**Product:** tracked bomb disposal robot with a manipulator arm, gripper and cameras

**Who and why**
- Police bomb squads need to inspect, lift and carry off suspect objects from a safe distance.
- Squads order one at a time and add their own tools. We expect 30 a year.

**Where it works**
- Polished floors, paving, gravel, mud, and stairs up to 35°.
- Rain and hosing down; frost to -20 °C.

**Targets**
- Passes a 700 mm doorway. The running gear turns on the spot on a 1.1 m landing.
- At most 60 kg, so that two people can load it.
- Lifts 15 kg close to the hull and 3 kg at full reach.
- Reaches 1.8 m above the floor.
- Grips objects up to 180 mm wide.
- Drives at 3 km/h.
- Runs for 2 hours at an average of 180 W, on a 24 V supply.
- Holds its position and its load if power or radio is lost.

**What the operator must see**
- The way ahead, the way behind, and the gripper.
- The whole scene, from a view that can be aimed and stands at least 700 mm up.

**Must fit**
- Squads' accessories clamp to MIL-STD-1913 rails, 21.2 mm wide. Give them rail on top of the hull.
- Anything tall folds for the van without tools.

**Cost**
- Works cost up to €45,000.
- Dedicated tooling up to €15,000 in all.

**Who makes it**
- A precision machine shop with a dozen people.
- One fitter assembles each robot, so no job may need a second pair of hands inside the hull.

# The design

**What the loads ask**

I start with the arm, because it sets the rest. Reaching 1.8 m from a low hull takes a long arm: 500 mm from shoulder to elbow, 665 to the wrist and 676 to the closed fingertips, 1841 in all. With the shoulder 242 mm above the floor the tips reach 2.08 m. At full stretch 3 kg puts 3 × 9.81 × 1.84 = 54 N m on the shoulder. The arm's own mass brings that to an estimated 140 N m. With 15 kg on a hanging hand and the forearm level, the elbow sees 15 × 9.81 × 0.665 = 98 N m from the load and about 135 in all.

I reckon with a robot of 45 kg. It may come out nearer 51, so I keep both figures in view.

**Wheels beside the tracks**

The tracks are there for stairs: wheels alone would leave 230 mm open between 240 mm tyres on a 470 mm wheelbase, and a stair edge can drop in there. Tracks alone could stand as wide, but they would scrub their whole length on paving at every turn, and changing a worn one means taking its pulleys off. I use both. The main tracks run 28 mm clear of a flat floor and catch edges between the wheels. The tyres stand outside them, with their middles 258.5 mm out.

Each side has one 200 W gearmotor of 8.5 N m at 200 rpm. A 24:60 spur pair makes that 80 rpm and about 21 N m, rated at 20. The hardest duty on the flat is turning on the spot. At a friction of 0.8 the scrub is 0.8 × 441 N × 0.235 m = 83 N m. Over a stance of 517 mm that is 160 N a side, or 19 N m at the tyre. At 51 kg it is 22, above the rating but well under the 45 N m peak. A 35° stair needs 441 × sin 35° × 0.12 = 30 N m from both sides together, of 40 rated.

To get onto the first step the robot has flippers on the front axle, 245 mm long. Half the weight on their tips asks 54 N m, and their drive gives 78. A slip clutch set at 110 N m protects it.

The flippers hang on a cross shaft inside the hollow front axles, so each flipper frame stands between the axle and its wheel. No rigid drive can pass. I therefore split the flipper's root pulley, one half on each side of the 8 mm frame, and let the 25 mm flipper track lie on both. The track carries the drive across to the front wheel.

**Joints that hold still**

Strain-wave reducers would make slim joints, but a set of them eats into the €45,000. I choose single-start worms with bronze wheels, in two worm sizes for all six worm drives. I don't trust the worm alone to lock, so every motor has a brake that closes without current. I rate the gears at an efficiency of 0.35:

- Shoulder: 15 N m × 32 × 0.35 = 168, rated 150 and 200 peak, against 140.
- Elbow: 13 × 28 × 0.35 = 127, rated 110 and 150 peak.
- Wrist: 8 × 28 × 0.35 = 78. The load asks 20 at full stretch.
- Turret: 5.4 × 40 × 0.35 = 76, rated 50. A level arm on a 20° cross slope asks 140 × sin 20° = 48.
- Roll: 8 N m, which turns 4 kg held 200 mm off line.

Shoulder, turret and the elbow's 15 kg lift have a tenth or less in hand over an estimated arm. It must be weighed, and lightened if it comes out heavier.

The shoulder motor could stand on the deck, but there it would lift the arm or block its swing. I hang it down through the turret's hub instead, which keeps the shoulder axis 56 mm above the deck. The turret turns in a 60 × 90 × 13 crossed roller bearing. At 200 N m its rollers see about 2 × 200 / 0.075 = 5.3 kN, against a rating of 24.3.

The elbow and wrist motors lie inside the arm, so tube bore matters as much as strength. The 40 × 2 forearm tube passes the 28 mm driver boards in its 36 mm bore, and the wrist's neck, as wide outside, takes the 32 mm motor. The upper arm is 45 × 2. With its four screw holes taken out it has a section modulus of about 2.3 cm³, so even 200 N m gives 86 MPa. At the holes' edges it is about 3 × 61 = 183, under the 240 at which aluminium 6061 yields. Fatigue there has still to be worked out.

**The hand**

One worm drives two bronze sectors, and parallel links keep the pads facing each other over a 200 mm opening. The jaw drive gives 56 N m, so each finger, on 125 mm links, presses with 28 / 0.125 = 224 N. Holding 15 kg then needs a friction of 147 / 448 = 0.33, which is why the pads are rubber. They have a V groove for pipes. Wet or muddy objects may not give that friction, so for heavy ones the jaws must close on their 80 N m peak, which the brake then holds: 40 / 0.125 = 320 N a finger, and 147 / 640 = 0.23. That grip has to pass a test with wet, muddy loads of 15 kg before release.

**Seeing the scene**

A camera on the upper arm would lose the scene each time the arm moved. I give the overview camera its own mast at the left edge of the deck, with pan and tilt. Its axis stands 819 mm up. The mast takes room from the arm, and the controller must keep the two apart. Fixed cameras look ahead and behind, and one rides above the gripper.

**Making thirty a year**

The rubber tracks need moulds, one for each of the two sizes, so the tooling money goes there. They are vulcanised round bought aramid cord bands. At 45 N m the main track pulls 45 / 0.083 = 540 N, against a band strength of 20 kN.

Castings would need a pattern for each housing, so I mill and turn these from 6061. That asks for bores reached from open faces and round registers. Highly loaded pieces such as the turret hub and flipper frames are 7075. The hull is a folded 3 mm sheet pan, welded between 10 mm milled walls and a milled nose. Pulleys are acetal. The arm's board sleds and the main camera's saddle are printed in PA12. The throated worm wheels come from a gear maker, since they need a hob of the worm's own size. Motors, bearings, seals, tyres, servos, radio and battery are bought.

Frost matters where steel seal races sit on aluminium. Over 40 K the 66 mm turret seat shrinks about 0.035 mm more than its race, so I give the race 0.08 of interference.

**Cables and assembly**

The arm's cable runs in the tubes and crosses shoulder, elbow and wrist through their hollow shafts. At the elbow it twists 135° either way over 390 mm, which is about 345° a metre. At the wrist the rate is the same.

Axles go in from the sides, and travel motors, flipper gearbox and boards from above. Then the deck comes down with turret and shoulder already in it. Tracks follow. A jack screw pushes each rear axle back, and the carrier is then clamped through holes in the pulley. The arm is built from the hand inward. Each set of drivers stands out of its joint's neck while it is plugged, and the tube slides over it afterwards. Wheels go on last, each held by one hand-turned pin.

**Check against the brief**

- Doorway: met, 590 mm wide. Landing: met, 923 mm across the tyre corners with the flippers raised.
- Mass: met on paper at 45 kg, and still at 51.
- 15 kg close in: met ahead, with the flippers lowered and the upper arm upright, but only on the elbow's peak torque, so for short lifts. The load overturns with 147 × 0.14 = 21 N m, against about 180 restoring. Grip on wet or muddy loads: to be tested.
- 3 kg at full reach: met ahead with the flippers lowered, where I estimate 75 N m overturning against 180 restoring. Missed elsewhere. To the right I estimate tipping at 3.4 kg if the robot weighs 51 kg, and about 1 kg less at 45. On the left the mast bars a level arm. Over the tail, or with the flippers up, I estimate just under 2 kg, and that at 51. The operator can turn the robot toward the work, but the miss stays open: the squads must be asked whether that will do, or else the hull needs ballast or a longer, wider stance. Before release the controller must limit the reach by turret angle, flipper angle and load, with a margin for slopes, so that a slip of attention can't tip it. How it measures the load has to be worked out, since the worms' friction blurs the motor current. The model doesn't have this limit yet.
- Height of reach: met, 2.08 m. Grip: met, 200 mm. Speed: met, 3.6 km/h.
- Running time: met on paper when warm, 441 Wh / 180 W = 2.4 h. Two hours take 82% of that charge. Whether the pack gives it at -20 °C must be asked of its maker, and heating added if not.
- Holding without power: to be tested; every motor has a brake for it. If radio is lost, the controller must cut the drives' supply, which isn't in the model yet.
- Views: met, overview at 819 mm.
- Rails: met, two of 260 mm.
- Folding: met. Pull-out pins and a hand lever free the mast's two hinges, once the elbow is driven aside. A rigid whip antenna would stay up, to 386 mm above the floor, so I buy one with a sprung hinge at its foot. It folds by hand across the tail, past the stub antenna, and then lies no higher than 206 mm.
- Stairs: the torque is there; grip and balance to be tested. So is grip on polished floors, gravel and mud. Rain, hosing and frost: to be tested.
- Assembly by one fitter: to be tested.
- Works cost and tooling: not costed; parts, hours and moulds must be priced before release.

The hand's roll bearings stand only 30 mm apart and carry about 2.4 kN at the wrist's peak, close to their static limit of about 2.6. I can't leave them so: they must be set wider apart or made larger. One more trade-off is mine: changing the battery means undoing four hatch screws.

design.py (build123d, millimetres) builds the pieces and their assembly, and ends with product, the parts list, where each made piece names the folder of its shop programs. Its other words: bodies: what moves as one, the first standing still; joins: how the copies of a body hold; joints: a tree, each at 0 in the pose drawn; loops: pins that close a linkage; couples: gears, screws, belts and cables; rolls: how it runs on the floor; cables: drawn only; order: each copy with the way it comes from, and how far; show: about six seconds of the product at work; along: threaded on before the wire is fixed; yearly: how many are made in a year; spec: the ratings, loads, sizes and flows of such a product; drives: what moves each axis; tools: tool points with their payload. Part 1 of 5:

FILE: design.py
"""Wheel-and-track bomb disposal robot with flippers, a five-axis worm-driven arm, a gripper and a camera mast."""
import math
from collections import namedtuple

from build123d import *


# ---------------------------------------------------------------- main sizes (x to the right, y forward)
WHEEL_D = 240
WHEELBASE = 470
HULL_W = 290
HULL_R = 61  # axle to belly, nose and tail
HULL_FLAT = 25  # half a facet of the eight-sided ends
DECK_Z = 186
FLIPPER_L = 245
TURRET_Y = 45
UPPER_ARM_L = 500
FOREARM_L = 665
HAND_L = 435  # wrist to the jaw pivots
MAST_AT = (-128, 97)
MAST_L = 380
AXLE_Y, AXLE_Z = WHEELBASE / 2, WHEEL_D / 2

FLIPPER_PITCH = 10
UPPER_ARM_PITCH = 108
FOREARM_PITCH = -4.5
HAND_PITCH = -29
MAST_PITCH = 128
CAMERA_PAN = -38
JAW_OPEN, JAW_SHUT = 70, 8  # the links' angle off the hand's axis

# Fits
FIT = 0.04  # off a spigot or a running shaft
HEX_PLAY = 0.06  # off the flats of a hexagon end
WIDE_FIT = 0.16  # off a spigot from 90 across
PRESS = 0.01  # on a worm's journals, k5, and off each bearing's seat, M7
DOWEL_SLIP = 0.03  # an oversize reamer, in the piece that comes off its dowels
DOWEL_TIGHT = 0.02  # an undersize reamer, in the shaft that holds a hardened dowel
BOND = 0.15  # round a drawn tube, bonded or screwed
LEAD_IN = 0.5
SHIM_T = 0.5
PITCH = {2.5: 0.45, 3: 0.5, 4: 0.7, 5: 0.8, 6: 1, 8: 1.25, 12: 1.5, 16: 1.5}  # ISO 261
CLEARANCE = {2.5: 2.9, 3: 3.4, 4: 4.5, 5: 5.5, 6: 6.6, 8: 8.4}  # ISO 273
O_RINGS = {1.5: (1.15, 2.1), 2: (1.55, 2.7)}  # cord: depth and width of its room, for a squeeze of 23%
HEADS = {"Cap": {3: 5.5, 4: 7, 5: 8.5, 8: 13}, "Button": {6: 10.5}}  # ISO 4762, ISO 7380
SUNK_HEAD = 2.24  # ISO 10642, in diameters
KEYS = {8: (2, 2, 1.2), 10: (3, 3, 1.8), 12: (4, 4, 2.5), 14: (5, 5, 3), 20: (6, 6, 3.5), 30: (8, 7, 4)}  # DIN 6885: width, height, seat depth
CIRCLIPS = {15: (14.3, 1), 20: (19, 1.2), 25: (23.9, 1.2), 30: (28.6, 1.5)}  # DIN 471: groove, thickness
BEARINGS = {  # bore, outside, width
    "6004": (20, 42, 12), "6202": (15, 35, 11), "6805": (25, 37, 7), "6906": (30, 47, 9),
    "7002": (15, 32, 9), "30203": (17, 40, 13.25), "RB6013": (60, 90, 13),
}
NEEDLE_CUP, NEEDLE_THRUST, THRUST_RACE_T = (10, 14, 10), (10, 24, 5.75), 2.75  # BK 1010; AXK 1024 between its washers
BORE_CLIP = (32, 33.7, 1.2)  # DIN 472: bore, groove, thickness
WASHERS = {  # bore, outside, thickness
    "Washer M4": (4.3, 9, 0.8), "Washer M6": (6.4, 12, 1.6), "Washer M8": (8.4, 16, 1.6),
    "Bonded seal M3": (3.1, 6.4, 1), "Bonded seal M4": (4.5, 7, 1), "Bonded seal M6": (6.7, 11, 1),
}
BUSH_HOLE, ARM_BUSH_HOLE, SENSOR_HOLE = 10, 16, 6  # for rubber cable bushes; those of arm cable and sensor leads are slit, and their holes pass the plugs
CABLE_D, ARM_CABLE_D, MOTOR_LEAD_D, MOTOR_SLEEVE_D, LEAD_D, LEAD_SLEEVE_D = 5, 7, 4, 5.4, 2, 3.4
TWIN_CABLE, TWIN_LEAD = 2, -4.5  # where the two lie in a twin bush

X, Y, Z = Vector(1, 0, 0), Vector(0, 1, 0), Vector(0, 0, 1)
TWO_KEYS = (1, -1)
ON_BASE = (Align.CENTER, Align.CENTER, Align.MIN)

# ---------------------------------------------------------------- features
FEATURES = []  # the machined features of the piece being built, in order


def note(kind, **sizes):
    FEATURES.append(dict(kind=kind, **sizes))


def polar(radius, angle):
    return radius * math.cos(math.radians(angle)), radius * math.sin(math.radians(angle))


def level(spots, z):
    return [(x, y, z) for x, y in spots]


def circle(pcd, count, z, start=0, centre=(0, 0)):
    """The points of a bolt circle."""
    spots = [polar(pcd / 2, start + 360 * k / count) for k in range(count)]
    return [(centre[0] + x, centre[1] + y, z) for x, y in spots]


def corners(dx, dy, z, centre=(0, 0)):
    return [(centre[0] + i * dx / 2, centre[1] + j * dy / 2, z) for i in (-1, 1) for j in (-1, 1)]


def round_about(axis, d, station, angles):
    """Points round a cylinder on x or z, each with its outward direction."""
    ways = [(Y if axis == X else X).rotate(Axis((0, 0, 0), axis), angle) for angle in angles]
    return [(tuple(axis * station + way * d / 2), way) for way in ways]


def both_sides(spots):
    """Half an outline, completed by its mirror image in x."""
    return [*spots, *[(-x, y) for x, y in reversed(spots)]]


def outline(spots, radius=0, plane=Plane.XY):
    """A polygon with rounded corners; a third number in a point is that corner's own radius."""
    flat = [spot[:2] for spot in spots]
    clockwise = sum(a[0] * b[1] - a[1] * b[0] for a, b in zip(flat, flat[1:] + flat[:1])) < 0
    with BuildSketch(plane) as sketch:
        Polygon(*(flat[::-1] if clockwise else flat), align=None)
        for spot in spots:
            if r := spot[2] if len(spot) > 2 else radius:
                fillet(sketch.vertices().sort_by_distance((*spot[:2], 0))[0], r)
    return sketch.sketch


def lever(r0, r1, length, plane=Plane.XY):
    """Two circles along x, and the tangents between them."""
    angle = math.degrees(math.acos((r0 - r1) / length))
    (x0, y0), (x1, y1) = polar(r0, angle), polar(r1, angle)
    with BuildSketch(plane) as sketch:
        with BuildLine():
            ThreePointArc((x0, y0), (-r0, 0), (x0, -y0))
            Line((x0, -y0), (length + x1, -y1))
            ThreePointArc((length + x1, -y1), (length + r1, 0), (length + x1, y1))
            Line((length + x1, y1), (x0, y0))
        make_face()
    return sketch.sketch


def slab(width, depth, radius, z0, z1, centre=(0, 0), mode=Mode.ADD):
    """A rounded rectangle, raised from z0 to z1."""
    with BuildSketch(Plane.XY.offset(z0)) as sketch:
        with Locations(centre):
            RectangleRounded(width, depth, radius)
    extrude(sketch.sketch, z1 - z0, mode=mode)


def boss(d, start, end, axis=Z, through=(0, 0, 0), mode=Mode.ADD):
    """A cylinder between two stations of an axis."""
    add(Solid.make_cylinder(d / 2, abs(end - start), Plane(Vector(through) + axis * min(start, end), z_dir=axis)), mode=mode)


def cutter(profile, points, out):
    """Cuts a round profile of (radius, depth) at each point; out is the normal of the face."""
    edge = [(0, 0, 0), *[(r, 0, -depth) for r, depth in profile]]
    tool = Solid.revolve(Face(Wire.make_polygon(edge)), 360, Axis.Z)
    add([tool.moved(Location(Plane(point, z_dir=out))) for point in points], mode=Mode.SUBTRACT)


def drilled(points, out, d, depth, ream=False, sink=0):
    """Holes through a wall of that depth, countersunk to that diameter."""
    mouth = [(sink / 2, 0), (d / 2, (sink - d) / 2)] if sink else [(d / 2, 0)]
    cutter([*mouth, (d / 2, depth), (0, depth)], points, out)
    note("hole", points=points, out=out, d=d, depth=depth, through=True, ream=ream, **({"sink": sink} if sink else {}))


def blind(points, out, d, depth, ream=False):
    """Holes that end in the drill's point."""
    cutter([(d / 2, 0), (d / 2, depth), (0, depth + 0.3 * d)], points, out)
    note("hole", points=points, out=out, d=d, depth=depth, through=False, ream=ream)


def clear(points, out, thread, depth):
    drilled(points, out, CLEARANCE[thread], depth)


def sunk(points, out, thread, depth):
    """Countersunk clearance holes."""
    r, head = CLEARANCE[thread] / 2, SUNK_HEAD * thread / 2
    cutter([(head, 0), (r, head - r), (r, depth), (0, depth)], points, out)
    note("hole", points=points, out=out, d=2 * r, depth=depth, through=True, sink=2 * head)


def tapped(points, out, thread, depth, through=False, sink=0):
    """Tapped holes, countersunk to that diameter; a blind one is drilled two pitches deeper and ends in the drill's point."""
    core, floor = thread - PITCH[thread], depth + 2 * PITCH[thread]
    end = [(0, depth)] if through else [(core / 2, depth), (core / 2, floor), (0, floor + 0.3 * core)]
    mouth = [(sink / 2, 0), (thread / 2, (sink - thread) / 2)] if sink else [(thread / 2, 0)]
    cutter([*mouth, (thread / 2, depth), *end], points, out)
    note("hole", points=points, out=out, d=core, depth=depth if through else floor, through=through, tap=thread, tap_depth=depth, **({"sink": sink} if sink else {}))


def seat(point, out, d, depth, lead=LEAD_IN):
    """A bored seat with a lead-in."""
    cutter([(d / 2 + lead, 0), *([(d / 2, lead)] if lead else []), (d / 2, depth), (0, depth)], [point], out)
    note("seat", point=point, out=out, d=d, depth=depth, lead=lead)


def turned(start, outside, inside=(), edge=LEAD_IN):
    """Revolves steps of (diameter, z at which it ends) about z, and chamfers the outer corners."""
    def stairs(steps):
        ends = [start, *[z for _, z in steps]]
        return [Vector(d / 2, z) for k, (d, _) in enumerate(steps) for z in ends[k:k + 2]]
    loop = stairs(outside) + stairs(inside or [(0, outside[-1][1])])[::-1]
    profile = []
    for before, corner, after in zip(loop[-1:] + loop, loop, loop[1:] + loop[:1]):
        back, on = before - corner, after - corner
        if corner.X > 0 and on.cross(back).Z > 0 and min(back.length, on.length) > 1.9 * edge > 0:
            profile += [corner + back.normalized() * edge, corner + on.normalized() * edge]
        else:
            profile.append(corner)
    revolved([(p.X, p.Y) for p in profile])


def revolved(profile):
    revolve(outline(profile, plane=Plane.XZ), Axis.Z)
    note("turned", profile=profile)


def groove(d, root, z0, z1):
    z0, z1 = sorted((z0, z1))
    revolve(outline([(root / 2, z0), (d / 2 + 1, z0), (d / 2 + 1, z1), (root / 2, z1)], plane=Plane.XZ), Axis.Z, mode=Mode.SUBTRACT)
    note("groove", d=d, root=root, z0=z0, z1=z1)


def circlip_groove(d, z, way):
    """The groove of a circlip that bears on the face at z and lies to that side of it."""
    root, thick = CIRCLIPS[d]
    groove(d, root, z, z + way * (thick + 0.1))


def ring_groove(bore, z, cord=1.5):
    """The groove of an O-ring that seals in that bore"""
    depth, width = O_RINGS[cord]
    groove(bore, bore - 2 * depth, z - width / 2, z + width / 2)


def bore_groove(point, out):
    """The groove of an internal circlip that bears on the face at that point."""
    d, root, thick = BORE_CLIP
    boss(root, 0, thick + 0.1, out, point, Mode.SUBTRACT)
    note("bore groove", point=point, out=out, d=d, root=root, width=thick + 0.1)


def key_seat(d, z, length, sides=(1,)):
    """A shaft's keyways, toward +x and, for a second key, -x."""
    width, _, depth = KEYS[d]
    for side in sides:
        with BuildSketch(Plane((side * (d / 2 - depth), 0, z), x_dir=Z, z_dir=X * side)) as slot:
            SlotOverall(length, width)
        extrude(slot.sketch, depth, mode=Mode.SUBTRACT)
        note("key seat", d=d, z=z, out=X * side, length=length, width=width, depth=depth)


def keyway(d, z0, z1, sides=(1,)):
    """A hub's keyways, toward +x and, for a second key, -x."""
    width, height, depth = KEYS[d]
    reach = d / 2 + height - depth + 0.2
    for side in sides:
        extrude(outline([(0, -width / 2), (side * reach, -width / 2), (side * reach, width / 2), (0, width / 2)], plane=Plane.XY.offset(z0)), z1 - z0, mode=Mode.SUBTRACT)
    note("broach", z0=z0, z1=z1, section={"type": "keyway", "w": width, "to": reach})


def hexagon(flats):
    return [polar(flats / math.sqrt(3), 60 * k) for k in range(6)]


def hex_hole(flats, z0, z1):
    extrude(outline(hexagon(flats), plane=Plane.XY.offset(z0)), z1 - z0, mode=Mode.SUBTRACT)
    note("broach", z0=z0, z1=z1, pilot=flats - 0.2, section={"type": "polygon", "outline": hexagon(flats)})


def hex_end(d, flats, z0, z1):
    z0, z1 = sorted((z0, z1))
    with BuildSketch(Plane.XY.offset(z0)) as waste:
        Circle(d / 2 + 1)
        Polygon(*hexagon(flats - HEX_PLAY), align=None, mode=Mode.SUBTRACT)
    extrude(waste.sketch, z1 - z0, mode=Mode.SUBTRACT)
    note("hex end", d=d, flats=flats - HEX_PLAY, z0=z0, z1=z1)


def tip_diameter(module, count):
    return module * (count + 2)


def teeth(module, count, z0, z1, backlash=0.08):
    """Cuts involute gaps of 20 degrees into a blank; one lies on +x."""
    r = module * count / 2
    base, root, top = r * math.cos(math.radians(20)), r - 1.25 * module, r + 1.1 * module

    def involute(radius):
        angle = math.acos(min(base / radius, 1))
        return math.tan(angle) - angle

    radii = [root + (top - root) * k / 6 for k in range(7)]
    halves = [math.degrees((math.pi * r / count + backlash) / (2 * r) + involute(q) - involute(r)) for q in radii]
    left, right = [[polar(q, side * half) for q, half in zip(radii, halves)] for side in (1, -1)]
    with BuildSketch(Plane.XY.offset(z0)) as gap:
        with BuildLine():
            Spline(left)
            Spline(right)
            Line(left[0], right[0])
            Line(left[-1], right[-1])
        make_face()
    tool = Solid.extrude(gap.sketch.face(), Z * (z1 - z0))
    add([tool.rotate(Axis.Z, 360 * k / count) for k in range(count)], mode=Mode.SUBTRACT)
    note("teeth", module=module, teeth=count, z0=z0, z1=z1, backlash=backlash)


def break_edge(piece, z, size):
    """Chamfers the outline of the largest face at that height."""
    face = piece.faces().filter_by(Plane.XY).filter_by_position(Axis.Z, z - 0.01, z + 0.01).sort_by(SortBy.AREA)[-1]
    note("edge", out=face.normal_at(), wire=face.outer_wire(), size=size)
    chamfer(face.outer_wire().edges(), size)


def sleeve(bore, d, length):
    with BuildPart() as ring:
        boss(d, 0, length)
        boss(bore, 0, length, mode=Mode.SUBTRACT)
    return ring.part


def seal_race(seat_d, d, length, tight):
    with BuildPart() as race:  # hardened and plunge-ground for a seal's lip, and tight enough to hold on aluminium in frost
        turned(0, [(d, length)], [(seat_d - tight, length)], edge=0.4)
    return race.part


# ---------------------------------------------------------------- standard parts
def make_screw(kind, d, length):
    r = HEADS.get(kind, {}).get(d, 1.9 * d) / 2
    head = {
        "Cap": [(d / 2, 0), (r, 0), (r, 0.9 * d), (0.9 * r, d), (0, d)],
        "Button": [(d / 2, 0), (r, 0), (r, 0.1 * d), (0.76 * r, 0.36 * d), (0.42 * d, 0.55 * d), (0, 0.55 * d)],
        "Tapping": [(d / 2, 0), (r, 0), (r, 0.4 * d), (0.6 * d, 0.75 * d), (0, 0.75 * d)],
        "Countersunk": [(d / 2, (1 - SUNK_HEAD) * d / 2), (SUNK_HEAD * d / 2, 0), (0, 0)],
    }[kind]
    with BuildPart() as screw:
        revolve(outline([(0, -length), (0.39 * d, -length), (d / 2, 0.12 * d - length), *head], plane=Plane.XZ), Axis.Z)
        extrude(outline(hexagon((0.8 if kind == "Cap" else 0.63) * d), plane=Plane.XY.offset(head[-1][1])), -0.45 * d, mode=Mode.SUBTRACT)
    return screw.part


def housed(size):
    """The bore that takes a bearing."""
    return BEARINGS[size][1] - PRESS


def make_inner_ring(size):
    bore, d, width = BEARINGS[size]
    return sleeve(bore, bore + 0.32 * (d - bore), width)


def make_outer_ring(size):
    bore, d, width = BEARINGS[size]
    lip, seal = d - 0.3 * (d - bore), bore + 0.32 * (d - bore) + 0.1
    with BuildPart() as ring:
        turned(0, [(d, width)], [(lip, 0.4), (seal, width - 0.4), (lip, width)], edge=0)
    return ring.part


def make_lip_seal(bore, d, width):
    with BuildPart() as seal:
        revolved([(d / 2, 0), (d / 2, width), (bore / 2 + 1, width), (bore / 2, 1.5), (bore / 2, 1), (bore / 2 + 0.8, 1),
                  (bore / 2 + 1.8, width - 1), (d / 2 - 1, width - 1), (d / 2 - 1, 0)])
    return seal.part


def make_circlip(d):
    root, thick = CIRCLIPS[d]
    with BuildPart() as clip:
        with BuildSketch():
            Circle(root / 2 + 0.12 * d)
            Circle(root / 2, mode=Mode.SUBTRACT)
            Rectangle(d, 2, align=(Align.MAX, Align.CENTER), mode=Mode.SUBTRACT)
        extrude(amount=thick)
    return clip.part


def make_bore_circlip():
    d, root, thick = BORE_CLIP
    with BuildPart() as clip:
        with BuildSketch():
            Circle(root / 2)
            Circle(root / 2 - 0.1 * d, mode=Mode.SUBTRACT)
            Rectangle(d, 8, align=(Align.MAX, Align.CENTER), mode=Mode.SUBTRACT)
        extrude(amount=thick)
    return clip.part


def make_needle_cup():
    bore, d, length = NEEDLE_CUP
    with BuildPart() as cup:
        turned(-length, [(d, 0)], [(0, 0.7 - length), (bore + FIT, 0)], edge=0.3)
    return cup.part


def make_set_screw(d, length):
    with BuildPart() as screw:
        turned(-length, [(d, 0)], edge=0.12 * d)
        extrude(outline(hexagon(d / 2)), -d / 2, mode=Mode.SUBTRACT)
    return screw.part


def make_key(d, length, form="A"):
    width, height, depth = KEYS[d]
    with BuildPart() as key:  # form B bears over its whole length, which a bronze hub needs
        with BuildSketch(Plane((d / 2 - depth, 0, 0), x_dir=Z, z_dir=X)):
            (SlotOverall if form == "A" else Rectangle)(length, width)
        extrude(amount=height)
    return key.part


def make_dowel(d, length):
    with BuildPart() as pin:
        turned(0, [(d, length)], edge=0.1 * d)
    return pin.part


def make_o_ring(bore, cord):
    with BuildPart() as ring:
        Torus((bore + cord) / 2, cord / 2)
    return ring.part


def make_cable_bush(hole, *cables):
    r = hole / 2
    with BuildPart() as bush:  # drawn 0.2 clear of the cable, which it grips
        revolved([(0, -3), (r, -3), (r, 0), (r + 2, 0), (r + 2, 1.5), (r - 0.2, 5), (0, 5)])
        for d, y in cables:
            boss(d + 0.2, -3, 5, through=(0, y, 0), mode=Mode.SUBTRACT)
    return bush.part


def make_cable_guide_bush():
    with BuildPart() as bush:
        turned(-12, [(SHAFT_BORE, 0), (24, 1)], [(ARM_BUSH_HOLE, 1)], edge=0.4)
    return bush.part


# All are brushless. Those of arm and flippers have flat outer-rotor motors, under half as long as brushed ones of their power.
GEARMOTORS = {  # diameter, lengths of (head, motor with encoder, brake), pilot, bolt circle, thread, shaft, shaft length, key length
    "Travel": (52, (66, 92, 22), 28, 40, 4, 12, 28, 14),
    "Shoulder": (42, (70, 34, 16), 24, 33, 4, 10, 29, 17),
    "Elbow": (42, (70, 34, 16), 24, 33, 4, 10, 29, 17),
    "Joint": (32, (56, 46, 16), 17, 25, 3, 8, 24, 13),
    "Turret": (32, (56, 38, 16), 17, 25, 3, 8, 24, 13),
    "Jaw": (32, (56, 38, 16), 17, 25, 3, 8, 24, 13),
    "Roll": (26, (48, 36, 16), 13, 20, 3, 8, 25, 13),
}
MOTOR_L = {size: sum(sizes[1]) for size, sizes in GEARMOTORS.items()}


def motor_screws(size, z, centre=(0, 0)):
    return circle(GEARMOTORS[size][3], 4, z, 45, centre)


def make_gearmotor(size):
    d, (head, middle, _), pilot, _, thread, shaft, *_ = GEARMOTORS[size]
    with BuildPart() as motor:  # from the rear: brake, motor with its encoder, planetary head, pilot
        turned(-MOTOR_L[size], [(d - 5, -head - middle), (d - 0.5, -head), (d, 0), (pilot - FIT, 2)], [(0, -10), (shaft + 4.2, -5), (shaft + 0.1, 2)])
        tapped(motor_screws(size, 0), Z, thread, 2 * thread)
    return motor.part


def make_gearmotor_shaft(size):
    *_, d, length, key = GEARMOTORS[size]
    width, height, depth = KEYS[d]
    with BuildPart() as shaft:
        turned(-9.9, [(d + 4, -5.1), (d - 0.02, length)])
        with Locations((d / 2 - depth + height / 2, 0, length - key - 1)):
            Box(height, width, key, align=ON_BASE)
    return shaft.part


# ---------------------------------------------------------------- running gear
# Along an axle, z runs outward from the hull's side.
WALL = 10
CARRIER_D, CARRIER_PCD, CARRIER_FLANGE, CARRIER_END = 54, 66, 5, 32
AXLE_SHOULDER = 24  # outer face of the outer bearing
FLANGE_D, PILOT_D, PULLEY_PCD = 76, 44, 62
FLANGE_Z, WEB_Z, ROOT_Z = 34, 42, 50  # where the axle's flange, the pulley's web and the root pulley begin
TRACK_Z, TRACK_W, FLIPPER_TRACK_W = 3, 45, 25
ROOT_T, FRAME_T = 7.5, 8
FLIPPER_Z = ROOT_Z + FLIPPER_TRACK_W / 2
FRONT_HUB_Z = ROOT_Z + FLIPPER_TRACK_W - ROOT_T
HUB_BEARINGS = (FRONT_HUB_Z, 84)
HUB_BEARING = "6202"
HUB_CLIP_Z = HUB_BEARINGS[1] + BEARINGS[HUB_BEARING][2]
STUB_Z, STUB_PCD, WHEEL_HUB_Z, PIN_Z, AXLE_END = 99, 44, 105, 125, 134
REAR_HUB_END, REAR_KEY_Z = 66, 50
WHEEL_CLIP_Z = WHEEL_HUB_Z - CIRCLIPS[20][1]  # a rear wheel stops on this circlip, with its pin hole in line
TYRE_Z, TYRE_W, BEAD_D, RIM_BORE, BEAD_PCD, RIM_PCD = 77, 73, 164, 148, 156, 50
RIM_WEB_Z, RIM_END = WHEEL_HUB_Z + 6, TYRE_Z + TYRE_W - 5
AXLE_D, HUB_D, FLIPPER_HEX = 20, 32, 17
TOOTH_PITCH, TOOTH_D, CORD = 20, 8, 1.4  # the cords lie CORD outside the pulley
CORD_T, CORD_COVER, WINDING_NOSE = 1, 2, 2  # the cord band, the rubber beside it, and the ribs of the mould that carry it
PULLEY_TEETH, ROLLER_TEETH, ROLLER_PCD = 26, 10, 18
PULLEY_R, ROLLER_R = [round(count * TOOTH_PITCH / math.tau - CORD, 1) for count in (PULLEY_TEETH, ROLLER_TEETH)]
BELT_T, CLEAT_H, GUIDE_W, GUIDE_H = 3.5, 7, 9, 5
SPUR_MODULE, PINION_TEETH, GEAR_TEETH = 1.5, 24, 60
GEAR_Z, GEAR_FACE, TRAVEL_MOTOR_Z, TRAVEL_MOTOR_ANGLE = -26, 12, -39, 25
SPUR_CENTRES = SPUR_MODULE * (PINION_TEETH + GEAR_TEETH) / 2
GEAR_KEY_Z = (GEAR_Z - WALL) / 2
CASE_SCREWS, CASE_DOWELS = [[polar(52, angle - TRAVEL_MOTOR_ANGLE) for angle in angles] for angles in ((70, 110, 250, 290), (90, 270))]
HANDLE_SPAN, HANDLE_UP, HANDLE_OUT, HANDLE_D, HANDLE_BEND = 96, 30, 42, 10, 20
BRACKET_SPOTS, BRACKET_Z, BRACKET_T = [(x, -28) for x in (-116, 0, 116)], 36, 4
SLIDE_L, SLIDE_W, SLIDE_H, SLIDE_SOLE = 250, 22, 13, GUIDE_H + 0.3 - PULLEY_R
SLIDE_SPOTS = [(x, -69) for x in (-58, 58)]
SLIDE_WEAR = 12  # the slide is set down in its slots as it wears
SLACKEN, TAKE_UP = 1, 4  # the rear axle slides forward to take its track, and back to tension it: 10 mm of belt in all
JACK_Z, JACK_L, JACK_BLOCK, JACK_BLOCK_SCREWS = 4.5, 30, (14, 32, 8.5), [(0, -10), (0, 10)]  # a screw along the wall pushes it back
PULLEY_Z = JACK_BLOCK[2] + 1  # the pulley's rim clears that screw, whose head lies ahead of it
TIP_TAKE_UP = 1.5  # the flipper's tip slides as much each way, to tension its track
CAM_FLATS, CAM_T, CAM_TURN = 13, 2.5, 30  # a hexagon on an off-centre screw pushes it out, and backs it with one of its flats
CAM_HOLE = polar(TIP_TAKE_UP, 45)
REAR_FLANGE_R, REAR_FLANGE_T, REAR_RING = 60, 7, (113, 1.5)
JACK_BLOCK_X = REAR_FLANGE_R + SLACKEN + 1 + JACK_BLOCK[0] / 2  # from the rear axle
TIP_BEARING, TIP_R, TIP_HALF = "6805", 22, 9
TONGUE_X, TONGUE_W, TONGUE_Z, TONGUE_T, TONGUE_SCREWS = 172, 26, 0.5, 4, [(182, 0), (204, 0)]
TIP_CAM_X = TONGUE_X - CAM_FLATS / 2
FRAME_END, FRAME_CREST, RIB_ROOM = FLIPPER_L - TIP_R - 7, 70, 4  # the track's guide rib runs clear of the frame
FRAME_EDGE, RUN_SLOPE = PULLEY_R - GUIDE_H - RIB_ROOM, math.asin((PULLEY_R - ROLLER_R) / FLIPPER_L)  # its edges lie along the track's runs
STRIP_X, STRIP_L, STRIP_W, STRIP_T = 130, 148, 13, (FLIPPER_TRACK_W - FRAME_T) / 2
STRIP_SOLE, STRIP_SCREWS = PULLEY_R - TOOTH_D / 2 - 0.5 - FRAME_EDGE, [(x, -4) for x in (-60, -20, 20, 60)]  # from the frame's edge: the track's teeth ride on the strips
ROLLER_END, ROLLER_BORE, TIP_FLANGE_D, TIP_END = FLIPPER_TRACK_W / 2 + 0.2, 2 * TIP_R + 1.5, 66, 13.7
TIP_FLANGE_SCREWS = [spot[:2] for spot in circle(52.5, ROLLER_TEETH, 0, 180 / ROLLER_TEETH)]
FRONT_AXLE_END = ROOT_Z + ROOT_T - 0.1
AXLE_RACE = (31, 35, FLANGE_Z - AXLE_SHOULDER, 0.05)  # seat, outside, length, interference


def carrier(bearing, flange_d, flange_t):
    _, d, width = BEARINGS[bearing]
    turned(-WALL, [(CARRIER_D - FIT, 0), (flange_d, flange_t), (d + 7, CARRIER_END)],
           [(housed(bearing), width - WALL), (d - 5, AXLE_SHOULDER - width), (housed(bearing), CARRIER_END)])


def round_axle(spots, z, x=0):
    """Points of the drive case, as they lie round the rear axle."""
    return [tuple(Vector(*spot, z).rotate(Axis.Z, TRAVEL_MOTOR_ANGLE) + X * x) for spot in spots]


def make_rear_carrier():
    (depth, width), ring = O_RINGS[REAR_RING[1]], sum(REAR_RING)
    with BuildPart() as piece:  # dowelled to the drive case: the two clamp the wall between them, and slide on it as one
        carrier("6004", 2 * REAR_FLANGE_R, REAR_FLANGE_T)
        add(sleeve(ring - width, ring + width, depth), mode=Mode.SUBTRACT)
        note("face groove", d=ring, width=width, depth=depth)
        clear(round_axle(CASE_SCREWS, REAR_FLANGE_T), Z, 4, REAR_FLANGE_T)
        drilled(round_axle(CASE_DOWELS, REAR_FLANGE_T), Z, 4, REAR_FLANGE_T, ream=True)
    return piece.part


def make_front_carrier():
    with BuildPart() as piece:
        carrier("6906", FLANGE_D, CARRIER_FLANGE)
        ring_groove(CARRIER_D, -WALL / 2)
        clear(circle(CARRIER_PCD, 4, CARRIER_FLANGE, 45), Z, 4, CARRIER_FLANGE)
    return piece.part


def cam_screw(x, z):
    return [tuple(Vector(*CAM_HOLE, z).rotate(Axis.Z, CAM_TURN) + X * x)]


def make_tension_cam():
    with BuildPart() as cam:
        extrude(outline(hexagon(CAM_FLATS), 0.5), CAM_T)
        drilled([(*CAM_HOLE, CAM_T)], Z, 4.2, CAM_T)
    return cam.part


def make_tension_block():
    length, width, height = JACK_BLOCK
    with BuildPart() as block:  # the nut of the screw that tensions a main track
        slab(length, width, 2, 0, height)
        sunk(level(JACK_BLOCK_SCREWS, height), Z, 4, height)
        tapped([(length / 2, 0, JACK_Z)], X, 5, length, through=True)
    return block.part


def make_rear_axle():
    with BuildPart() as axle:
        turned(GEAR_Z - 4, [(AXLE_D, AXLE_SHOULDER), (25, FLANGE_Z), (AXLE_D - FIT, AXLE_END)])
        circlip_groove(AXLE_D, GEAR_Z, -1)
        circlip_groove(AXLE_D, WHEEL_CLIP_Z, 1)
        key_seat(AXLE_D, GEAR_KEY_Z, 14)
        key_seat(AXLE_D, REAR_KEY_Z, 22)
        drilled([(AXLE_D / 2, 0, PIN_Z)], X, 6.1, AXLE_D)
    return axle.part


def make_front_axle():
    start, end = -WALL - 4, FRONT_AXLE_END
    with BuildPart() as axle:  # hollow, round the flippers' cross shaft
        turned(start, [(30, AXLE_SHOULDER), (AXLE_RACE[0], FLANGE_Z), (FLANGE_D, WEB_Z), (PILOT_D - FIT, end)], [(21, end - 25), (23, end - 4), (26, end)])
        circlip_groove(30, -WALL, -1)
        tapped(circle(PULLEY_PCD, 4, WEB_Z), Z, 4, WEB_Z - FLANGE_Z, through=True)
    return axle.part


def make_axle_seal_race():
    return seal_race(*AXLE_RACE)


def make_rear_hub():
    with BuildPart() as hub:
        turned(FLANGE_Z, [(FLANGE_D, WEB_Z), (PILOT_D - FIT, ROOT_Z), (HUB_D, REAR_HUB_END)], [(AXLE_D, REAR_HUB_END)])
        keyway(AXLE_D, FLANGE_Z, REAR_HUB_END)
        tapped(circle(PULLEY_PCD, 4, FLANGE_Z), -Z, 4, WEB_Z - FLANGE_Z, through=True)
    return hub.part


def make_wheel_spacer():
    with BuildPart() as spacer:
        turned(REAR_HUB_END, [(26, WHEEL_CLIP_Z)], [(AXLE_D + 0.1, WHEEL_CLIP_Z)], edge=0.3)
    return spacer.part


def tooth_gaps(radius, count, z0, z1, through=True):
    with BuildSketch(Plane.XY.offset(z0)) as gaps:
        with PolarLocations(radius, count):
            Circle(TOOTH_D / 2 + 0.5)
    extrude(gaps.sketch, z1 - z0, mode=Mode.SUBTRACT)
    note("tooth gaps", radius=radius, count=count, d=TOOTH_D + 1, z0=z0, z1=z1, through=through)


def make_track_pulley():
    end, land = TRACK_Z + TRACK_W, (TRACK_W - GUIDE_W - 1) / 2
    with BuildPart() as pulley:
        turned(PULLEY_Z, [(2 * PULLEY_R, end), (FLANGE_D, ROOT_Z)], [(144, WEB_Z), (PILOT_D, ROOT_Z)])
        groove(2 * PULLEY_R, 2 * (PULLEY_R - GUIDE_H) - 1, TRACK_Z + land, end - land)
        tooth_gaps(PULLEY_R, PULLEY_TEETH, PULLEY_Z, TRACK_Z + land)
        tooth_gaps(PULLEY_R, PULLEY_TEETH, end - land, end)
        drilled(circle(110, 8, end, 22.5), Z, 25, end - WEB_Z)  # a key reaches all four screws of the rear carrier through them
        sunk(circle(PULLEY_PCD, 4, ROOT_Z), Z, 4, ROOT_Z - WEB_Z)
    return pulley.part


def make_root_pulley():
    with BuildPart() as pulley:  # one each side of the flipper frame: the track carries the drive from one to the other
        turned(0, [(2 * PULLEY_R, ROOT_T)], [(PILOT_D, ROOT_T)])
        tooth_gaps(PULLEY_R, PULLEY_TEETH, 0, ROOT_T)
        drilled(circle(114, 10, ROOT_T), Z, 25, ROOT_T)
        sunk(circle(PULLEY_PCD, 4, ROOT_T), Z, 4, ROOT_T)
    return pulley.part


def make_tip_roller():
    start = FLIPPER_TRACK_W / 2 - ROOT_T
    with BuildPart() as roller:
        turned(start, [(2 * ROLLER_R, ROLLER_END)], [(ROLLER_BORE, ROLLER_END)], edge=0.3)
        tooth_gaps(ROLLER_R, ROLLER_TEETH, start, ROLLER_END)
        tapped(level(TIP_FLANGE_SCREWS, ROLLER_END), Z, 3, ROLLER_END - start, through=True, sink=5)  # room for the screws' heads
    return roller.part


def make_tip_flange():
    with BuildPart() as flange:  # carries a toothed ring of the tip roller, and guides the track's edge
        turned(TIP_HALF, [(ROLLER_BORE - BOND, ROLLER_END), (TIP_FLANGE_D, TIP_END)], [(10, TIP_END)], edge=0.3)
        sunk(circle(ROLLER_PCD, 6, TIP_END), Z, 3, TIP_END - TIP_HALF)
        sunk(level(TIP_FLANGE_SCREWS, TIP_END), Z, 3, TIP_END - ROLLER_END)
    return flange.part


def make_tip_spindle():
    with BuildPart() as spindle:
        turned(-TIP_HALF - 3, [(10 - FIT, -TIP_HALF), (BEARINGS[TIP_BEARING][0], TIP_HALF), (10 - FIT, TIP_HALF + 3)], edge=0.3)
        tapped(circle(ROLLER_PCD, 6, TIP_HALF), Z, 3, 2 * TIP_HALF, through=True)
    return spindle.part


def make_tip_carrier():
    half, centre = TIP_HALF - SHIM_T, (FLIPPER_L, 0, 0)
    with BuildPart() as piece:  # its tongue slides in the flipper frame
        with BuildSketch(Plane.XY.offset(TONGUE_Z)) as plan:
            with Locations(centre):
                Circle(TIP_R)
                Rectangle(FLIPPER_L - TONGUE_X, TONGUE_W - 0.1, align=(Align.MAX, Align.CENTER))
            fillet(plan.vertices().filter_by_position(Axis.X, FLIPPER_L - TIP_R, FLIPPER_L), 6.5)
            with Locations(TONGUE_SCREWS):
                SlotCenterToCenter(2 * TIP_TAKE_UP, CLEARANCE[4], mode=Mode.SUBTRACT)
        extrude(amount=TONGUE_T)
        boss(2 * TIP_R, -half, half, through=centre)
        for way in (-1, 1):
            seat((FLIPPER_L, 0, way * half), Z * way, housed(TIP_BEARING), BEARINGS[TIP_BEARING][2])
        seat((FLIPPER_L, 0, half - BEARINGS[TIP_BEARING][2]), Z, 34, 4, lead=0)
    return piece.part


def track(r0, r1, length, width, cleats):
    """A belt round two pulleys, with round teeth inside and cleats outside."""
    line = lever(r0 + CORD, r1 + CORD, length).face().outer_wire()
    first, count = line.param_at_point((-r0 - CORD, 0, 0)), round(line.length / TOOTH_PITCH)

    def along(share):
        point, way = line.position_at((first + share) % 1), line.tangent_at((first + share) % 1)
        out = way.cross(Z) * (1 if way.cross(Z).dot(point - X * length / 2) > 0 else -1)
        return Location(Plane(point - out * CORD, x_dir=out, z_dir=Z))

    with BuildSketch(mode=Mode.PRIVATE) as noses:
        with Locations([along((k + 0.5) / count) for k in range(0, count, 3)]):
            Rectangle(2 * CORD, WINDING_NOSE)
        add(lever(r0 + CORD - CORD_T / 2, r1 + CORD - CORD_T / 2, length), mode=Mode.INTERSECT)
    with BuildSketch(Plane.XY.offset(-width / 2)) as section:
        add(lever(r0 + BELT_T, r1 + BELT_T, length))
        add(lever(r0, r1, length), mode=Mode.SUBTRACT)
        with Locations([along(k / count) for k in range(count)]):
            Circle(TOOTH_D / 2)
        add(lever(r0 + BELT_T, r1 + BELT_T, length), mode=Mode.INTERSECT)
        with Locations([along(k / cleats) for k in range(cleats)]):
            Polygon((1.5, -7), (BELT_T + CLEAT_H, -2), (BELT_T + CLEAT_H, 2), (1.5, 7), align=None)
        add(noses.sketch, mode=Mode.SUBTRACT)
    return section.sketch


def cord_band(r0, r1, length, width):
    with BuildPart() as band:  # it carries the pull and holds the pitch
        with BuildSketch():
            add(lever(r0 + CORD + CORD_T / 2, r1 + CORD + CORD_T / 2, length))
            add(lever(r0 + CORD - CORD_T / 2, r1 + CORD - CORD_T / 2, length), mode=Mode.SUBTRACT)
        extrude(amount=width / 2 - CORD_COVER, both=True)
    return band.part


def make_main_cords():
    return cord_band(PULLEY_R, PULLEY_R, WHEELBASE, TRACK_W)


def make_flipper_cords():
    return cord_band(PULLEY_R, ROLLER_R, FLIPPER_L, FLIPPER_TRACK_W)


def make_main_track():
    with BuildPart() as belt:  # vulcanised round its cord band
        extrude(track(PULLEY_R, PULLEY_R, WHEELBASE, TRACK_W, 48), TRACK_W)
        with BuildSketch():  # guide rib
            add(lever(PULLEY_R + 1, PULLEY_R + 1, WHEELBASE))
            add(lever(PULLEY_R - GUIDE_H, PULLEY_R - GUIDE_H, WHEELBASE), mode=Mode.SUBTRACT)
        extrude(amount=GUIDE_W / 2, both=True)
        add(make_main_cords(), mode=Mode.SUBTRACT)
    return belt.part


def make_flipper_track():
    with BuildPart() as belt:  # vulcanised round its cord band
        extrude(track(PULLEY_R, ROLLER_R, FLIPPER_L, FLIPPER_TRACK_W, 24), FLIPPER_TRACK_W)
        with BuildSketch():  # guide rib
            add(lever(PULLEY_R + 1, ROLLER_R + 1, FLIPPER_L))
            add(lever(PULLEY_R - GUIDE_H, ROLLER_R - GUIDE_H, FLIPPER_L), mode=Mode.SUBTRACT)
        extrude(amount=GUIDE_W / 2, both=True)
        add(make_flipper_cords(), mode=Mode.SUBTRACT)
    return belt.part


def strip_place(side):
    """The middle of a slide strip on that edge of the flipper frame, with y toward the track."""
    return Rot(0, 0, -side * math.degrees(RUN_SLOPE)) * Pos(STRIP_X, side * FRAME_EDGE) * Rot(0, 0, 90 - 90 * side)


def make_flipper_frame():
    half, x = FRAME_T / 2, FRAME_CREST
    y, end = [FRAME_EDGE / math.cos(RUN_SLOPE) - along * math.tan(RUN_SLOPE) for along in (x, FRAME_END)]
    with BuildPart() as frame:
        extrude(outline([(-40, 0, 22), (x, -y, 30), (FRAME_END, -end, 4), (FRAME_END, end, 4), (x, y, 30)]), half, both=True)
        for window in ([(26, -22), (70, -44), (70, 44), (26, 22)], [(82, -44), (140, -32), (140, 32), (82, 44)]):
            extrude(outline(window, 11), half, both=True, mode=Mode.SUBTRACT)
        slab(2 * (FRAME_END - TIP_CAM_X + 16), TONGUE_W, 11, TONGUE_Z, half, (FRAME_END, 0), Mode.SUBTRACT)
        tapped(level(TONGUE_SCREWS, TONGUE_Z) + cam_screw(TIP_CAM_X, TONGUE_Z), Z, 4, half + TONGUE_Z, through=True)
        tapped([tuple((strip_place(side) * Pos(*spot, half)).position) for side in (-1, 1) for spot in STRIP_SCREWS], Z, 3, FRAME_T, through=True)
        hex_hole(FLIPPER_HEX, -half, half)
    return frame.part


def make_flipper_strip():
    end = STRIP_L / 2
    with BuildPart() as strip:  # ramped at both ends
        extrude(outline(both_sides([(end, STRIP_SOLE - STRIP_W), (end, STRIP_SOLE - 2), (end - 8, STRIP_SOLE)]), 2), STRIP_T)
        Box(STRIP_L, STRIP_W, 1, align=(Align.CENTER, Align.MIN, Align.MIN), mode=Mode.SUBTRACT)  # the guide rib runs between the two strips
        sunk(level(STRIP_SCREWS, STRIP_T), Z, 3, STRIP_T)
    return strip.part


def make_cross_shaft():
    shoulder, clip = FLIPPER_Z + FRAME_T / 2 + HULL_W / 2, HUB_CLIP_Z + HULL_W / 2
    with BuildPart() as shaft:
        turned(-clip - 3, [(15, -shoulder), (AXLE_D - FIT, shoulder), (15, clip + 3)])
        for way in (-1, 1):
            circlip_groove(15, way * clip, way)
            hex_end(AXLE_D, FLIPPER_HEX, way * shoulder, way * (shoulder - FRAME_T))
    return shaft.part


def make_front_hub():
    face = FRONT_HUB_Z + ROOT_T
    with BuildPart() as hub:
        turned(FRONT_HUB_Z, [(PILOT_D - FIT, face), (FLANGE_D, face + 5), (53, STUB_Z)],
               [(housed(HUB_BEARING), FRONT_HUB_Z + BEARINGS[HUB_BEARING][2]), (31, HUB_BEARINGS[1]), (housed(HUB_BEARING), STUB_Z)])
        tapped(circle(PULLEY_PCD, 4, face), -Z, 4, 5, through=True)
        tapped(circle(STUB_PCD, 4, STUB_Z, 45), Z, 4, 8)
    return hub.part


def make_stub_axle():
    with BuildPart() as stub:
        turned(STUB_Z - 2, [(housed(HUB_BEARING) - FIT, STUB_Z), (56, WHEEL_HUB_Z), (AXLE_D - FIT, AXLE_END)], [(20, STUB_Z + 0.5), (0, AXLE_END)])
        sunk(circle(STUB_PCD, 4, WHEEL_HUB_Z, 45), Z, 4, WHEEL_HUB_Z - STUB_Z)
        drilled([(AXLE_D / 2, 0, PIN_Z)], X, 6.1, AXLE_D)
    return stub.part


def make_wheel_hub():
    with BuildPart() as hub:
        turned(WHEEL_HUB_Z, [(62, RIM_WEB_Z), (HUB_D - FIT, AXLE_END)], [(AXLE_D, AXLE_END)])
        tapped(circle(RIM_PCD, 4, WHEEL_HUB_Z, 45), -Z, 4, RIM_WEB_Z - WHEEL_HUB_Z, through=True)
        drilled([(HUB_D / 2, 0, PIN_Z)], X, 6.1, 7)
        tapped([(-HUB_D / 2, 0, PIN_Z)], -X, 6, 7, through=True)
    return hub.part


def make_wheel_pin():
    with BuildPart() as pin:
        turned(-HUB_D, [(6, 0), (11, 3), (7, 6), (13, 9)])
    return pin.part


def make_rim():
    with BuildPart() as rim:
        turned(TYRE_Z + 1, [(BEAD_D + 7, TYRE_Z + 3), (BEAD_D, RIM_END)], [(RIM_BORE, RIM_WEB_Z), (HUB_D, RIM_WEB_Z + 3), (RIM_BORE, RIM_END)])
        groove(BEAD_D, RIM_BORE + 4, TYRE_Z + 8, RIM_END - 9)  # the well between the beads
        drilled(circle(104, 8, RIM_WEB_Z + 3, 22.5), Z, 25, 3)
        clear(circle(RIM_PCD, 4, RIM_WEB_Z + 3, 45), Z, 4, 3)
        tapped(circle(BEAD_PCD, 8, RIM_END), Z, 3, 5.5)
    return rim.part


def make_bead_ring():
    with BuildPart() as ring:
        boss(BEAD_D + 7, 0, 2)
        boss(RIM_BORE, 0, 2, mode=Mode.SUBTRACT)
        clear(circle(BEAD_PCD, 8, 2), Z, 3, 2)
    return ring.part


def make_tyre():
    r, bead, half, knobs = WHEEL_D / 2, BEAD_D / 2, TYRE_W / 2, 24
    seated = bead - 2  # it is stretched onto the rim
    inner, outer = 3 - half, half - 5
    with BuildPart() as tyre:
        revolve(outline([(seated, inner), (bead + 4, inner), (bead + 9, -half, 6), (r - 6, -half, 14), (r - 6, half, 14), (bead + 9, half, 6), (bead + 4, outer), (seated, outer)], plane=Plane.XZ), Axis.Z)
        crown = [(r - 8, -13), (r, -12), (r, 12), (r - 8, 13)]
        shoulder = [(r - 18, 16), (r - 0.5, 16), (r - 2, half - 6), (r - 8, half - 0.5), (r - 18, half - 0.5)]
        for section, start in ((crown, 0), (shoulder, 0.5), ([(q, -z) for q, z in shoulder], 0.5)):
            knob = revolve(outline(section, plane=Plane.XZ), Axis.Z, 8, mode=Mode.PRIVATE)
            add([knob.rotate(Axis.Z, 360 * (k + start) / knobs - 4) for k in range(knobs)])
    return tyre.part


def make_drive_gear():
    with BuildPart() as gear:
        turned(GEAR_Z, [(tip_diameter(SPUR_MODULE, GEAR_TEETH), GEAR_Z + GEAR_FACE), (30, -WALL)], [(AXLE_D, -WALL)])
        teeth(SPUR_MODULE, GEAR_TEETH, GEAR_Z, GEAR_Z + GEAR_FACE)
        keyway(AXLE_D, GEAR_Z, -WALL)
        drilled(circle(56, 6, GEAR_Z, 30), -Z, 22, GEAR_FACE)
    return gear.part


def make_drive_pinion():
    start, end = GEAR_Z - 1, GEAR_Z + GEAR_FACE + 2
    with BuildPart() as pinion:
        turned(start, [(tip_diameter(SPUR_MODULE, PINION_TEETH), end)], [(12, end)])
        teeth(SPUR_MODULE, PINION_TEETH, start, end)
        keyway(12, start, end)
    return pinion.part


def make_drive_case():
    floor, motor, room = TRAVEL_MOTOR_Z + 5, (SPUR_CENTRES, 0), PAN_T + TAKE_UP + 2
    top = HULL_R - LEDGE_T - 0.5
    half = [(2 * HULL_R, top), (top + room - HULL_R - HULL_FLAT, top), (room - HULL_R, HULL_FLAT)]  # cut back to slide in the tail
    with BuildPart() as case:
        extrude(lever(56, 31, SPUR_CENTRES, Plane.XY.offset(TRAVEL_MOTOR_Z)), -WALL - TRAVEL_MOTOR_Z)
        extrude(outline(half + [(x, -y) for x, y in half[::-1]], plane=Plane.XY.rotated((0, 0, -TRAVEL_MOTOR_ANGLE))), TRAVEL_MOTOR_Z, mode=Mode.INTERSECT)
        boss(96, floor, -WALL, mode=Mode.SUBTRACT)
        extrude(lever(36, 27, SPUR_CENTRES, Plane.XY.offset(floor)), -WALL - floor, mode=Mode.SUBTRACT)
        boss(60, TRAVEL_MOTOR_Z, floor - 2, mode=Mode.SUBTRACT)
        seat((*motor, TRAVEL_MOTOR_Z), -Z, GEARMOTORS["Travel"][2], 5)
        sunk(motor_screws("Travel", floor, motor), Z, 4, 5)
        tapped(level(CASE_SCREWS, -WALL), Z, 4, 12)
        drilled(level(CASE_DOWELS, -WALL), Z, 4.1, -WALL - TRAVEL_MOTOR_Z)
    return case.part


def make_handle():
    half = HANDLE_SPAN / 2
    with BuildPart() as handle:
        with BuildLine(Plane.XZ):
            FilletPolyline((-half, 0), (-half, HANDLE_OUT), (half, HANDLE_OUT), (half, 0), radius=HANDLE_BEND)
        with BuildSketch():
            with Locations((-half, 0)):
                Circle(HANDLE_D / 2)
        sweep()
        tapped([(-half, 0, 0), (half, 0, 0)], -Z, 6, 12)
    return handle.part

def make_slide_bracket():
    nodes = sorted(BRACKET_SPOTS + SLIDE_SPOTS)
    with BuildPart() as bracket:
        with BuildSketch():
            for a, b in zip(nodes, nodes[1:]):
                SlotCenterPoint(((a[0] + b[0]) / 2, (a[1] + b[1]) / 2), b, 14)
            with Locations([(x, y + SLIDE_WEAR / 2) for x, y in BRACKET_SPOTS]):
                SlotCenterToCenter(SLIDE_WEAR, 15, 90)
                SlotCenterToCenter(SLIDE_WEAR, CLEARANCE[4], 90, mode=Mode.SUBTRACT)
        extrude(amount=BRACKET_T)
        clear(level(SLIDE_SPOTS, BRACKET_T), Z, 4, BRACKET_T)
    return bracket.part


def make_bracket_spacer():
    with BuildPart() as spacer:
        turned(0, [(13, BRACKET_Z)], [(4.5, BRACKET_Z)])
    return spacer.part


def make_track_slide():
    end, top = SLIDE_L / 2, SLIDE_SOLE + SLIDE_H
    with BuildPart() as slide:
        extrude(outline(both_sides([(end - 20, SLIDE_SOLE), (end, SLIDE_SOLE + 6), (end, top)]), 2), SLIDE_W)
        tapped(level(SLIDE_SPOTS, SLIDE_W), Z, 4, 14)
    return slide.part


# ---------------------------------------------------------------- hull
# Hull pieces have their origin between the axles; the deck's lies in its top face.
INNER_X, END_Y, FLAT_Y = HULL_W / 2 - WALL, AXLE_Y + HULL_R, AXLE_Y + HULL_FLAT
PAN_T, PAN_BEND, LIP_Y, DRUM_Y = 3, 4, 242, 257  # nose and tail reach in under the deck to LIP_Y
LEDGE_W, LEDGE_T = 6, 4  # with these lips, a ledge inside each wall carries the whole width of the deck's gasket
FLOOR = PAN_T - HULL_R
DECK_LAND, DECK_RIM, DECK_SKIN, DECK_RIB = 5, 4, 2.5, 12  # the land is screwed to the hull, metal on metal
GASKET, GASKET_W, GASKET_T, GASKET_ROOM = (275, 500), 7, 3, 2
EDGE_X = 140.5
EDGE_SCREWS = [-205 + 82 * k for k in range(6)]
NOSE_SCREWS, TAIL_SCREWS = both_sides([(35, 253), (100, 253)]), both_sides([(24, -253), (72, -253)])
DECK_SCREWS = [(side * EDGE_X, y) for side in (-1, 1) for y in EDGE_SCREWS] + NOSE_SCREWS + TAIL_SCREWS
DRUM_X, PANEL_Y, PANEL_T, PANEL_Z = 95, 293, 4, 28
PANEL_SCREWS = both_sides([(82, -20), (48, 12)])
FRONT_LAMP_X, REAR_LAMP_X, LAMP_D, DRIVING_CAMERA_D = 30, 24, 16, 24
FRONT_LAMPS, REAR_LAMPS = both_sides([(FRONT_LAMP_X, 0), (65, -14)]), both_sides([(REAR_LAMP_X, 0)])
WINDOW_PLATE, WINDOW_T, WINDOW_SCREWS = (94, 34), 3, both_sides([(17, -12), (17, 12)])
DRUM_OUT = Vector(0, 1, 1).normalized()
DRUM_SCREWS = [(side * x, (END_Y + FLAT_Y) / 2, (HULL_R + HULL_FLAT) / 2) for side in (-1, 1) for x in (112, 122)]  # they blank four holes for accessories
BEZEL_W, BEZEL_H, BEZEL_T = 84, 42, 6
BEZEL_SCREWS = both_sides([(36, -14), (36, 14)])
TAIL_FACET = Plane((0, -(END_Y + FLAT_Y) / 2, (HULL_R + HULL_FLAT) / 2), x_dir=X, z_dir=(0, -1, 1))
SWITCH_X, TAIL_SOCKET_X = 55, 65
BATTERY, BATTERY_Y, BATTERY_SOCKET, BATTERY_GUARD, BATTERY_PAD_T = (200, 86, 108), -105, (58, 18), 9, 6
BATTERY_KEY, BATTERY_PAD_X, BATTERY_TRAY_H, BATTERY_FLARE = (92, 28), 86, 20, 3
BATTERY_SCREWS = [(side * 110, BATTERY_Y) for side in (-1, 1)]
HATCH, HATCH_T = (230, 120), 3
HATCH_GASKET_W, HATCH_GASKET_T, HATCH_GASKET_ROOM = 4, 2, 1.35
HATCH_SCREWS = [spot[:2] for spot in corners(170, 108, 0, (0, BATTERY_Y))]
BASE_D, BASE_PILOT, BASE_PCD = 138, 106, 120
STOP_Y = TURRET_Y + 81  # the shoulder meets the pin just past the turret's range
VENT_X = 130
RAIL_X, RAIL_Y, RAIL_L, RAIL_SCREWS = 95, 100, 260, (-110, 0, 110)
ANTENNA_SPOTS = [(-90, -220), (90, -220)]
WHIP_TURN = 8  # the whip folds across the tail, turned so far to pass the stub antenna
SOCKET_SPOTS = [(-74, 146), (-120, 20)]  # for the arm and for the camera head
MAST_SCREWS = [(MAST_AT[0] + dx, MAST_AT[1] + dy) for dx in (4.5, 13.5) for dy in (-31, 31)]
CONTROLLER_SCREWS = [(-40, 0), (40, 0)]
TRAY_Z, TRAY_T, STANDOFF_H = FLOOR + 15, 3, 6
TRAY_MOUNTS = both_sides([(20, -25), (118, 178)])
FLIPPER_FEET = [(along, side * 17) for along in (8, 22) for side in (-1, 1)]  # behind the axle, and across
NOSE_ROOF, FLIPPER_LUG = 48, [(19.5, side * 14) for side in (-1, 1)]  # with the feet, the lug takes the flippers' torque
BOARD_T = 1.6
BOARDS = {  # width, depth, screw holes
    "Power board": (84, 124, both_sides([(38, -58), (38, 58)])),
    "Controller board": (84, 56, both_sides([(38, -24), (38, 24)])),
    "Driver board": (106, 28, [(-36, -10.5), (36, 10.5)]),
}
PLUGS = {  # where each board has its sockets
    "Power board": {"battery": (-22, -55), "charge": (8, -55.5), "switch": (22, -55.5), "left": (32, -10), "right": (32, 4), "hull bus": (31, 19), "arm bus": (31, 34), "controller": (0, 55)},
    "Controller board": {"power": (0, -21), "left": (33, -10), "right": (33, 6), "rear": (-33, -10), "head": (-33, 6), "video": (-20, 21), "radio": (0, 21), "front": (20, 21)},
    "Driver board": {"in": (-46.5, 0), "out": (-30, 4), "sensor": (-3, -10), "motor": (46.5, 0)},
    "Encoder board": {"sensor": polar(24.8, 45)},
}
ANGLED_PLUGS = {"in": (-1, 2.35), "out": (1, 2.35), "motor": (1, 5.35)}  # the driver's Micro-Fit sockets: the way each looks, and half the span of its pegs
PEG_D, PEG_AHEAD, SOCKET_AHEAD, PLUG_AHEAD, PLUG_H = 3, 1.75, 6, 14, 4
HULL_BOARDS = [("Power board", Pos(76, 22)), ("Controller board", Pos(76, 116)),
               *[("Driver board", Pos(x, 45) * Rot(0, 0, turn)) for x, turn in ((-46, 90), (-78, -90), (-110, 90))]]
MODULE_SPOTS, MODULE_SCREWS = [(70, 166), (-70, 166)], [(-33, 0), (33, 0)]  # radio and video sender


def shifted(spots, centre):
    return [(centre[0] + x, centre[1] + y) for x, y in spots]


def board_screws(name, place):
    return [tuple((place * Pos(*spot)).position)[:2] for spot in BOARDS[name][2]]


def side_wall(up):
    """x runs forward and z outward, so that y points up on the right side (up = 1) and down on the left."""
    bend = PAN_BEND + PAN_T
    handle = [(side * HANDLE_SPAN / 2, up * HANDLE_UP) for side in (-1, 1)]
    bracket = [(x, up * y) for x, y in BRACKET_SPOTS]
    end = [(FLAT_Y, -HULL_R), (END_Y, -HULL_FLAT), (END_Y, HULL_FLAT), (FLAT_Y, HULL_R)]
    with BuildPart() as wall:
        extrude(outline([*end, *[(-x - TAKE_UP, -y, bend) for x, y in end]]), -WALL)  # the rear carrier's O-ring stays on it
        with Locations((0, up * (HULL_R - LEDGE_T / 2), -WALL - LEDGE_W)):
            Box(2 * LIP_Y, LEDGE_T, LEDGE_W, align=ON_BASE)
        with BuildSketch(Plane.XY.offset(-WALL)):  # lightening pocket, with bosses and a pad for the traction controller
            with Locations((25, 0)):
                RectangleRounded(330, 94, 10)
            RectangleRounded(92, 22, 6, mode=Mode.SUBTRACT)
            with Locations(handle + bracket):
                Circle(7, mode=Mode.SUBTRACT)
        extrude(amount=WALL - 3, mode=Mode.SUBTRACT)
        seat((AXLE_Y, 0, 0), Z, CARRIER_D, WALL)
        tapped(circle(CARRIER_PCD, 4, 0, 45, (AXLE_Y, 0)), Z, 4, WALL, through=True)
        with BuildSketch():  # the rear carrier slides in them with its screws and dowels
            for spots, width in (([(0, 0)], CARRIER_D + 0.1), (CASE_SCREWS + CASE_DOWELS, 4.6)):
                with Locations(round_axle(spots, 0, (SLACKEN - TAKE_UP) / 2 - AXLE_Y)):
                    SlotCenterToCenter(SLACKEN + TAKE_UP, width)
        extrude(amount=-WALL, mode=Mode.SUBTRACT)
        tapped(level(shifted(JACK_BLOCK_SCREWS, (JACK_BLOCK_X - AXLE_Y, 0)), 0), Z, 4, 6.5)
        tapped(level(CONTROLLER_SCREWS, -WALL), -Z, 3, 6)
        clear(level(handle, 0), Z, 6, WALL)
        drilled([(VENT_X, 0, 0)], Z, 3, 3)
        tapped(level(bracket, 0), Z, 4, WALL, through=True)
        tapped([(x, up * HULL_R, EDGE_X - HULL_W / 2) for x in EDGE_SCREWS], Y * up, 4, 9)
    return wall.part


def make_right_wall():
    return side_wall(1)


def make_left_wall():
    return side_wall(-1)


PAN_LINE = [(LIP_Y, -HULL_R), (-FLAT_Y, -HULL_R), (-END_Y, -HULL_FLAT), (-END_Y, HULL_FLAT), (-FLAT_Y, HULL_R), (-LIP_Y, HULL_R)]


def make_hull_pan():
    step = PAN_T * math.tan(math.radians(22.5))
    inner = [(-FLAT_Y + step, FLOOR), (PAN_T - END_Y, step - HULL_FLAT), (PAN_T - END_Y, HULL_FLAT - step), (-FLAT_Y + step, -FLOOR)]
    section = [PAN_LINE[0], *[(*spot, PAN_BEND + PAN_T) for spot in PAN_LINE[1:-1]], PAN_LINE[-1], (-LIP_Y, -FLOOR), *[(*spot, PAN_BEND) for spot in inner[::-1]], (LIP_Y, FLOOR)]
    with BuildPart() as pan:
        extrude(outline(section, plane=Plane.YZ), INNER_X, both=True)
        clear(level(TRAY_MOUNTS + [(x, AXLE_Y - along) for along, x in FLIPPER_FEET], -HULL_R), -Z, 4, PAN_T)
        clear(level(BATTERY_SCREWS, -HULL_R), -Z, 3, PAN_T)
        drilled([(0, -END_Y, 0)], -Y, DRIVING_CAMERA_D + 1, PAN_T)
        drilled([(side * REAR_LAMP_X, -END_Y, 0) for side in (-1, 1)], -Y, LAMP_D + 1, PAN_T)
        tapped([(x, -END_Y, z) for x, z in BEZEL_SCREWS], -Y, 3, PAN_T, through=True)
        drilled([(TAIL_SOCKET_X, -END_Y, 0)], -Y, 12.4, PAN_T)
        drilled([tuple(TAIL_FACET.origin + X * SWITCH_X)], TAIL_FACET.z_dir, 16.4, PAN_T)
        drilled(level(TAIL_SCREWS, HULL_R), Z, 5.4, PAN_T)  # for clinch nuts M4
    return pan.part


def front_view(y):
    """The plane across the hull at y; its normal points to the rear."""
    return Plane.XZ.offset(-y)
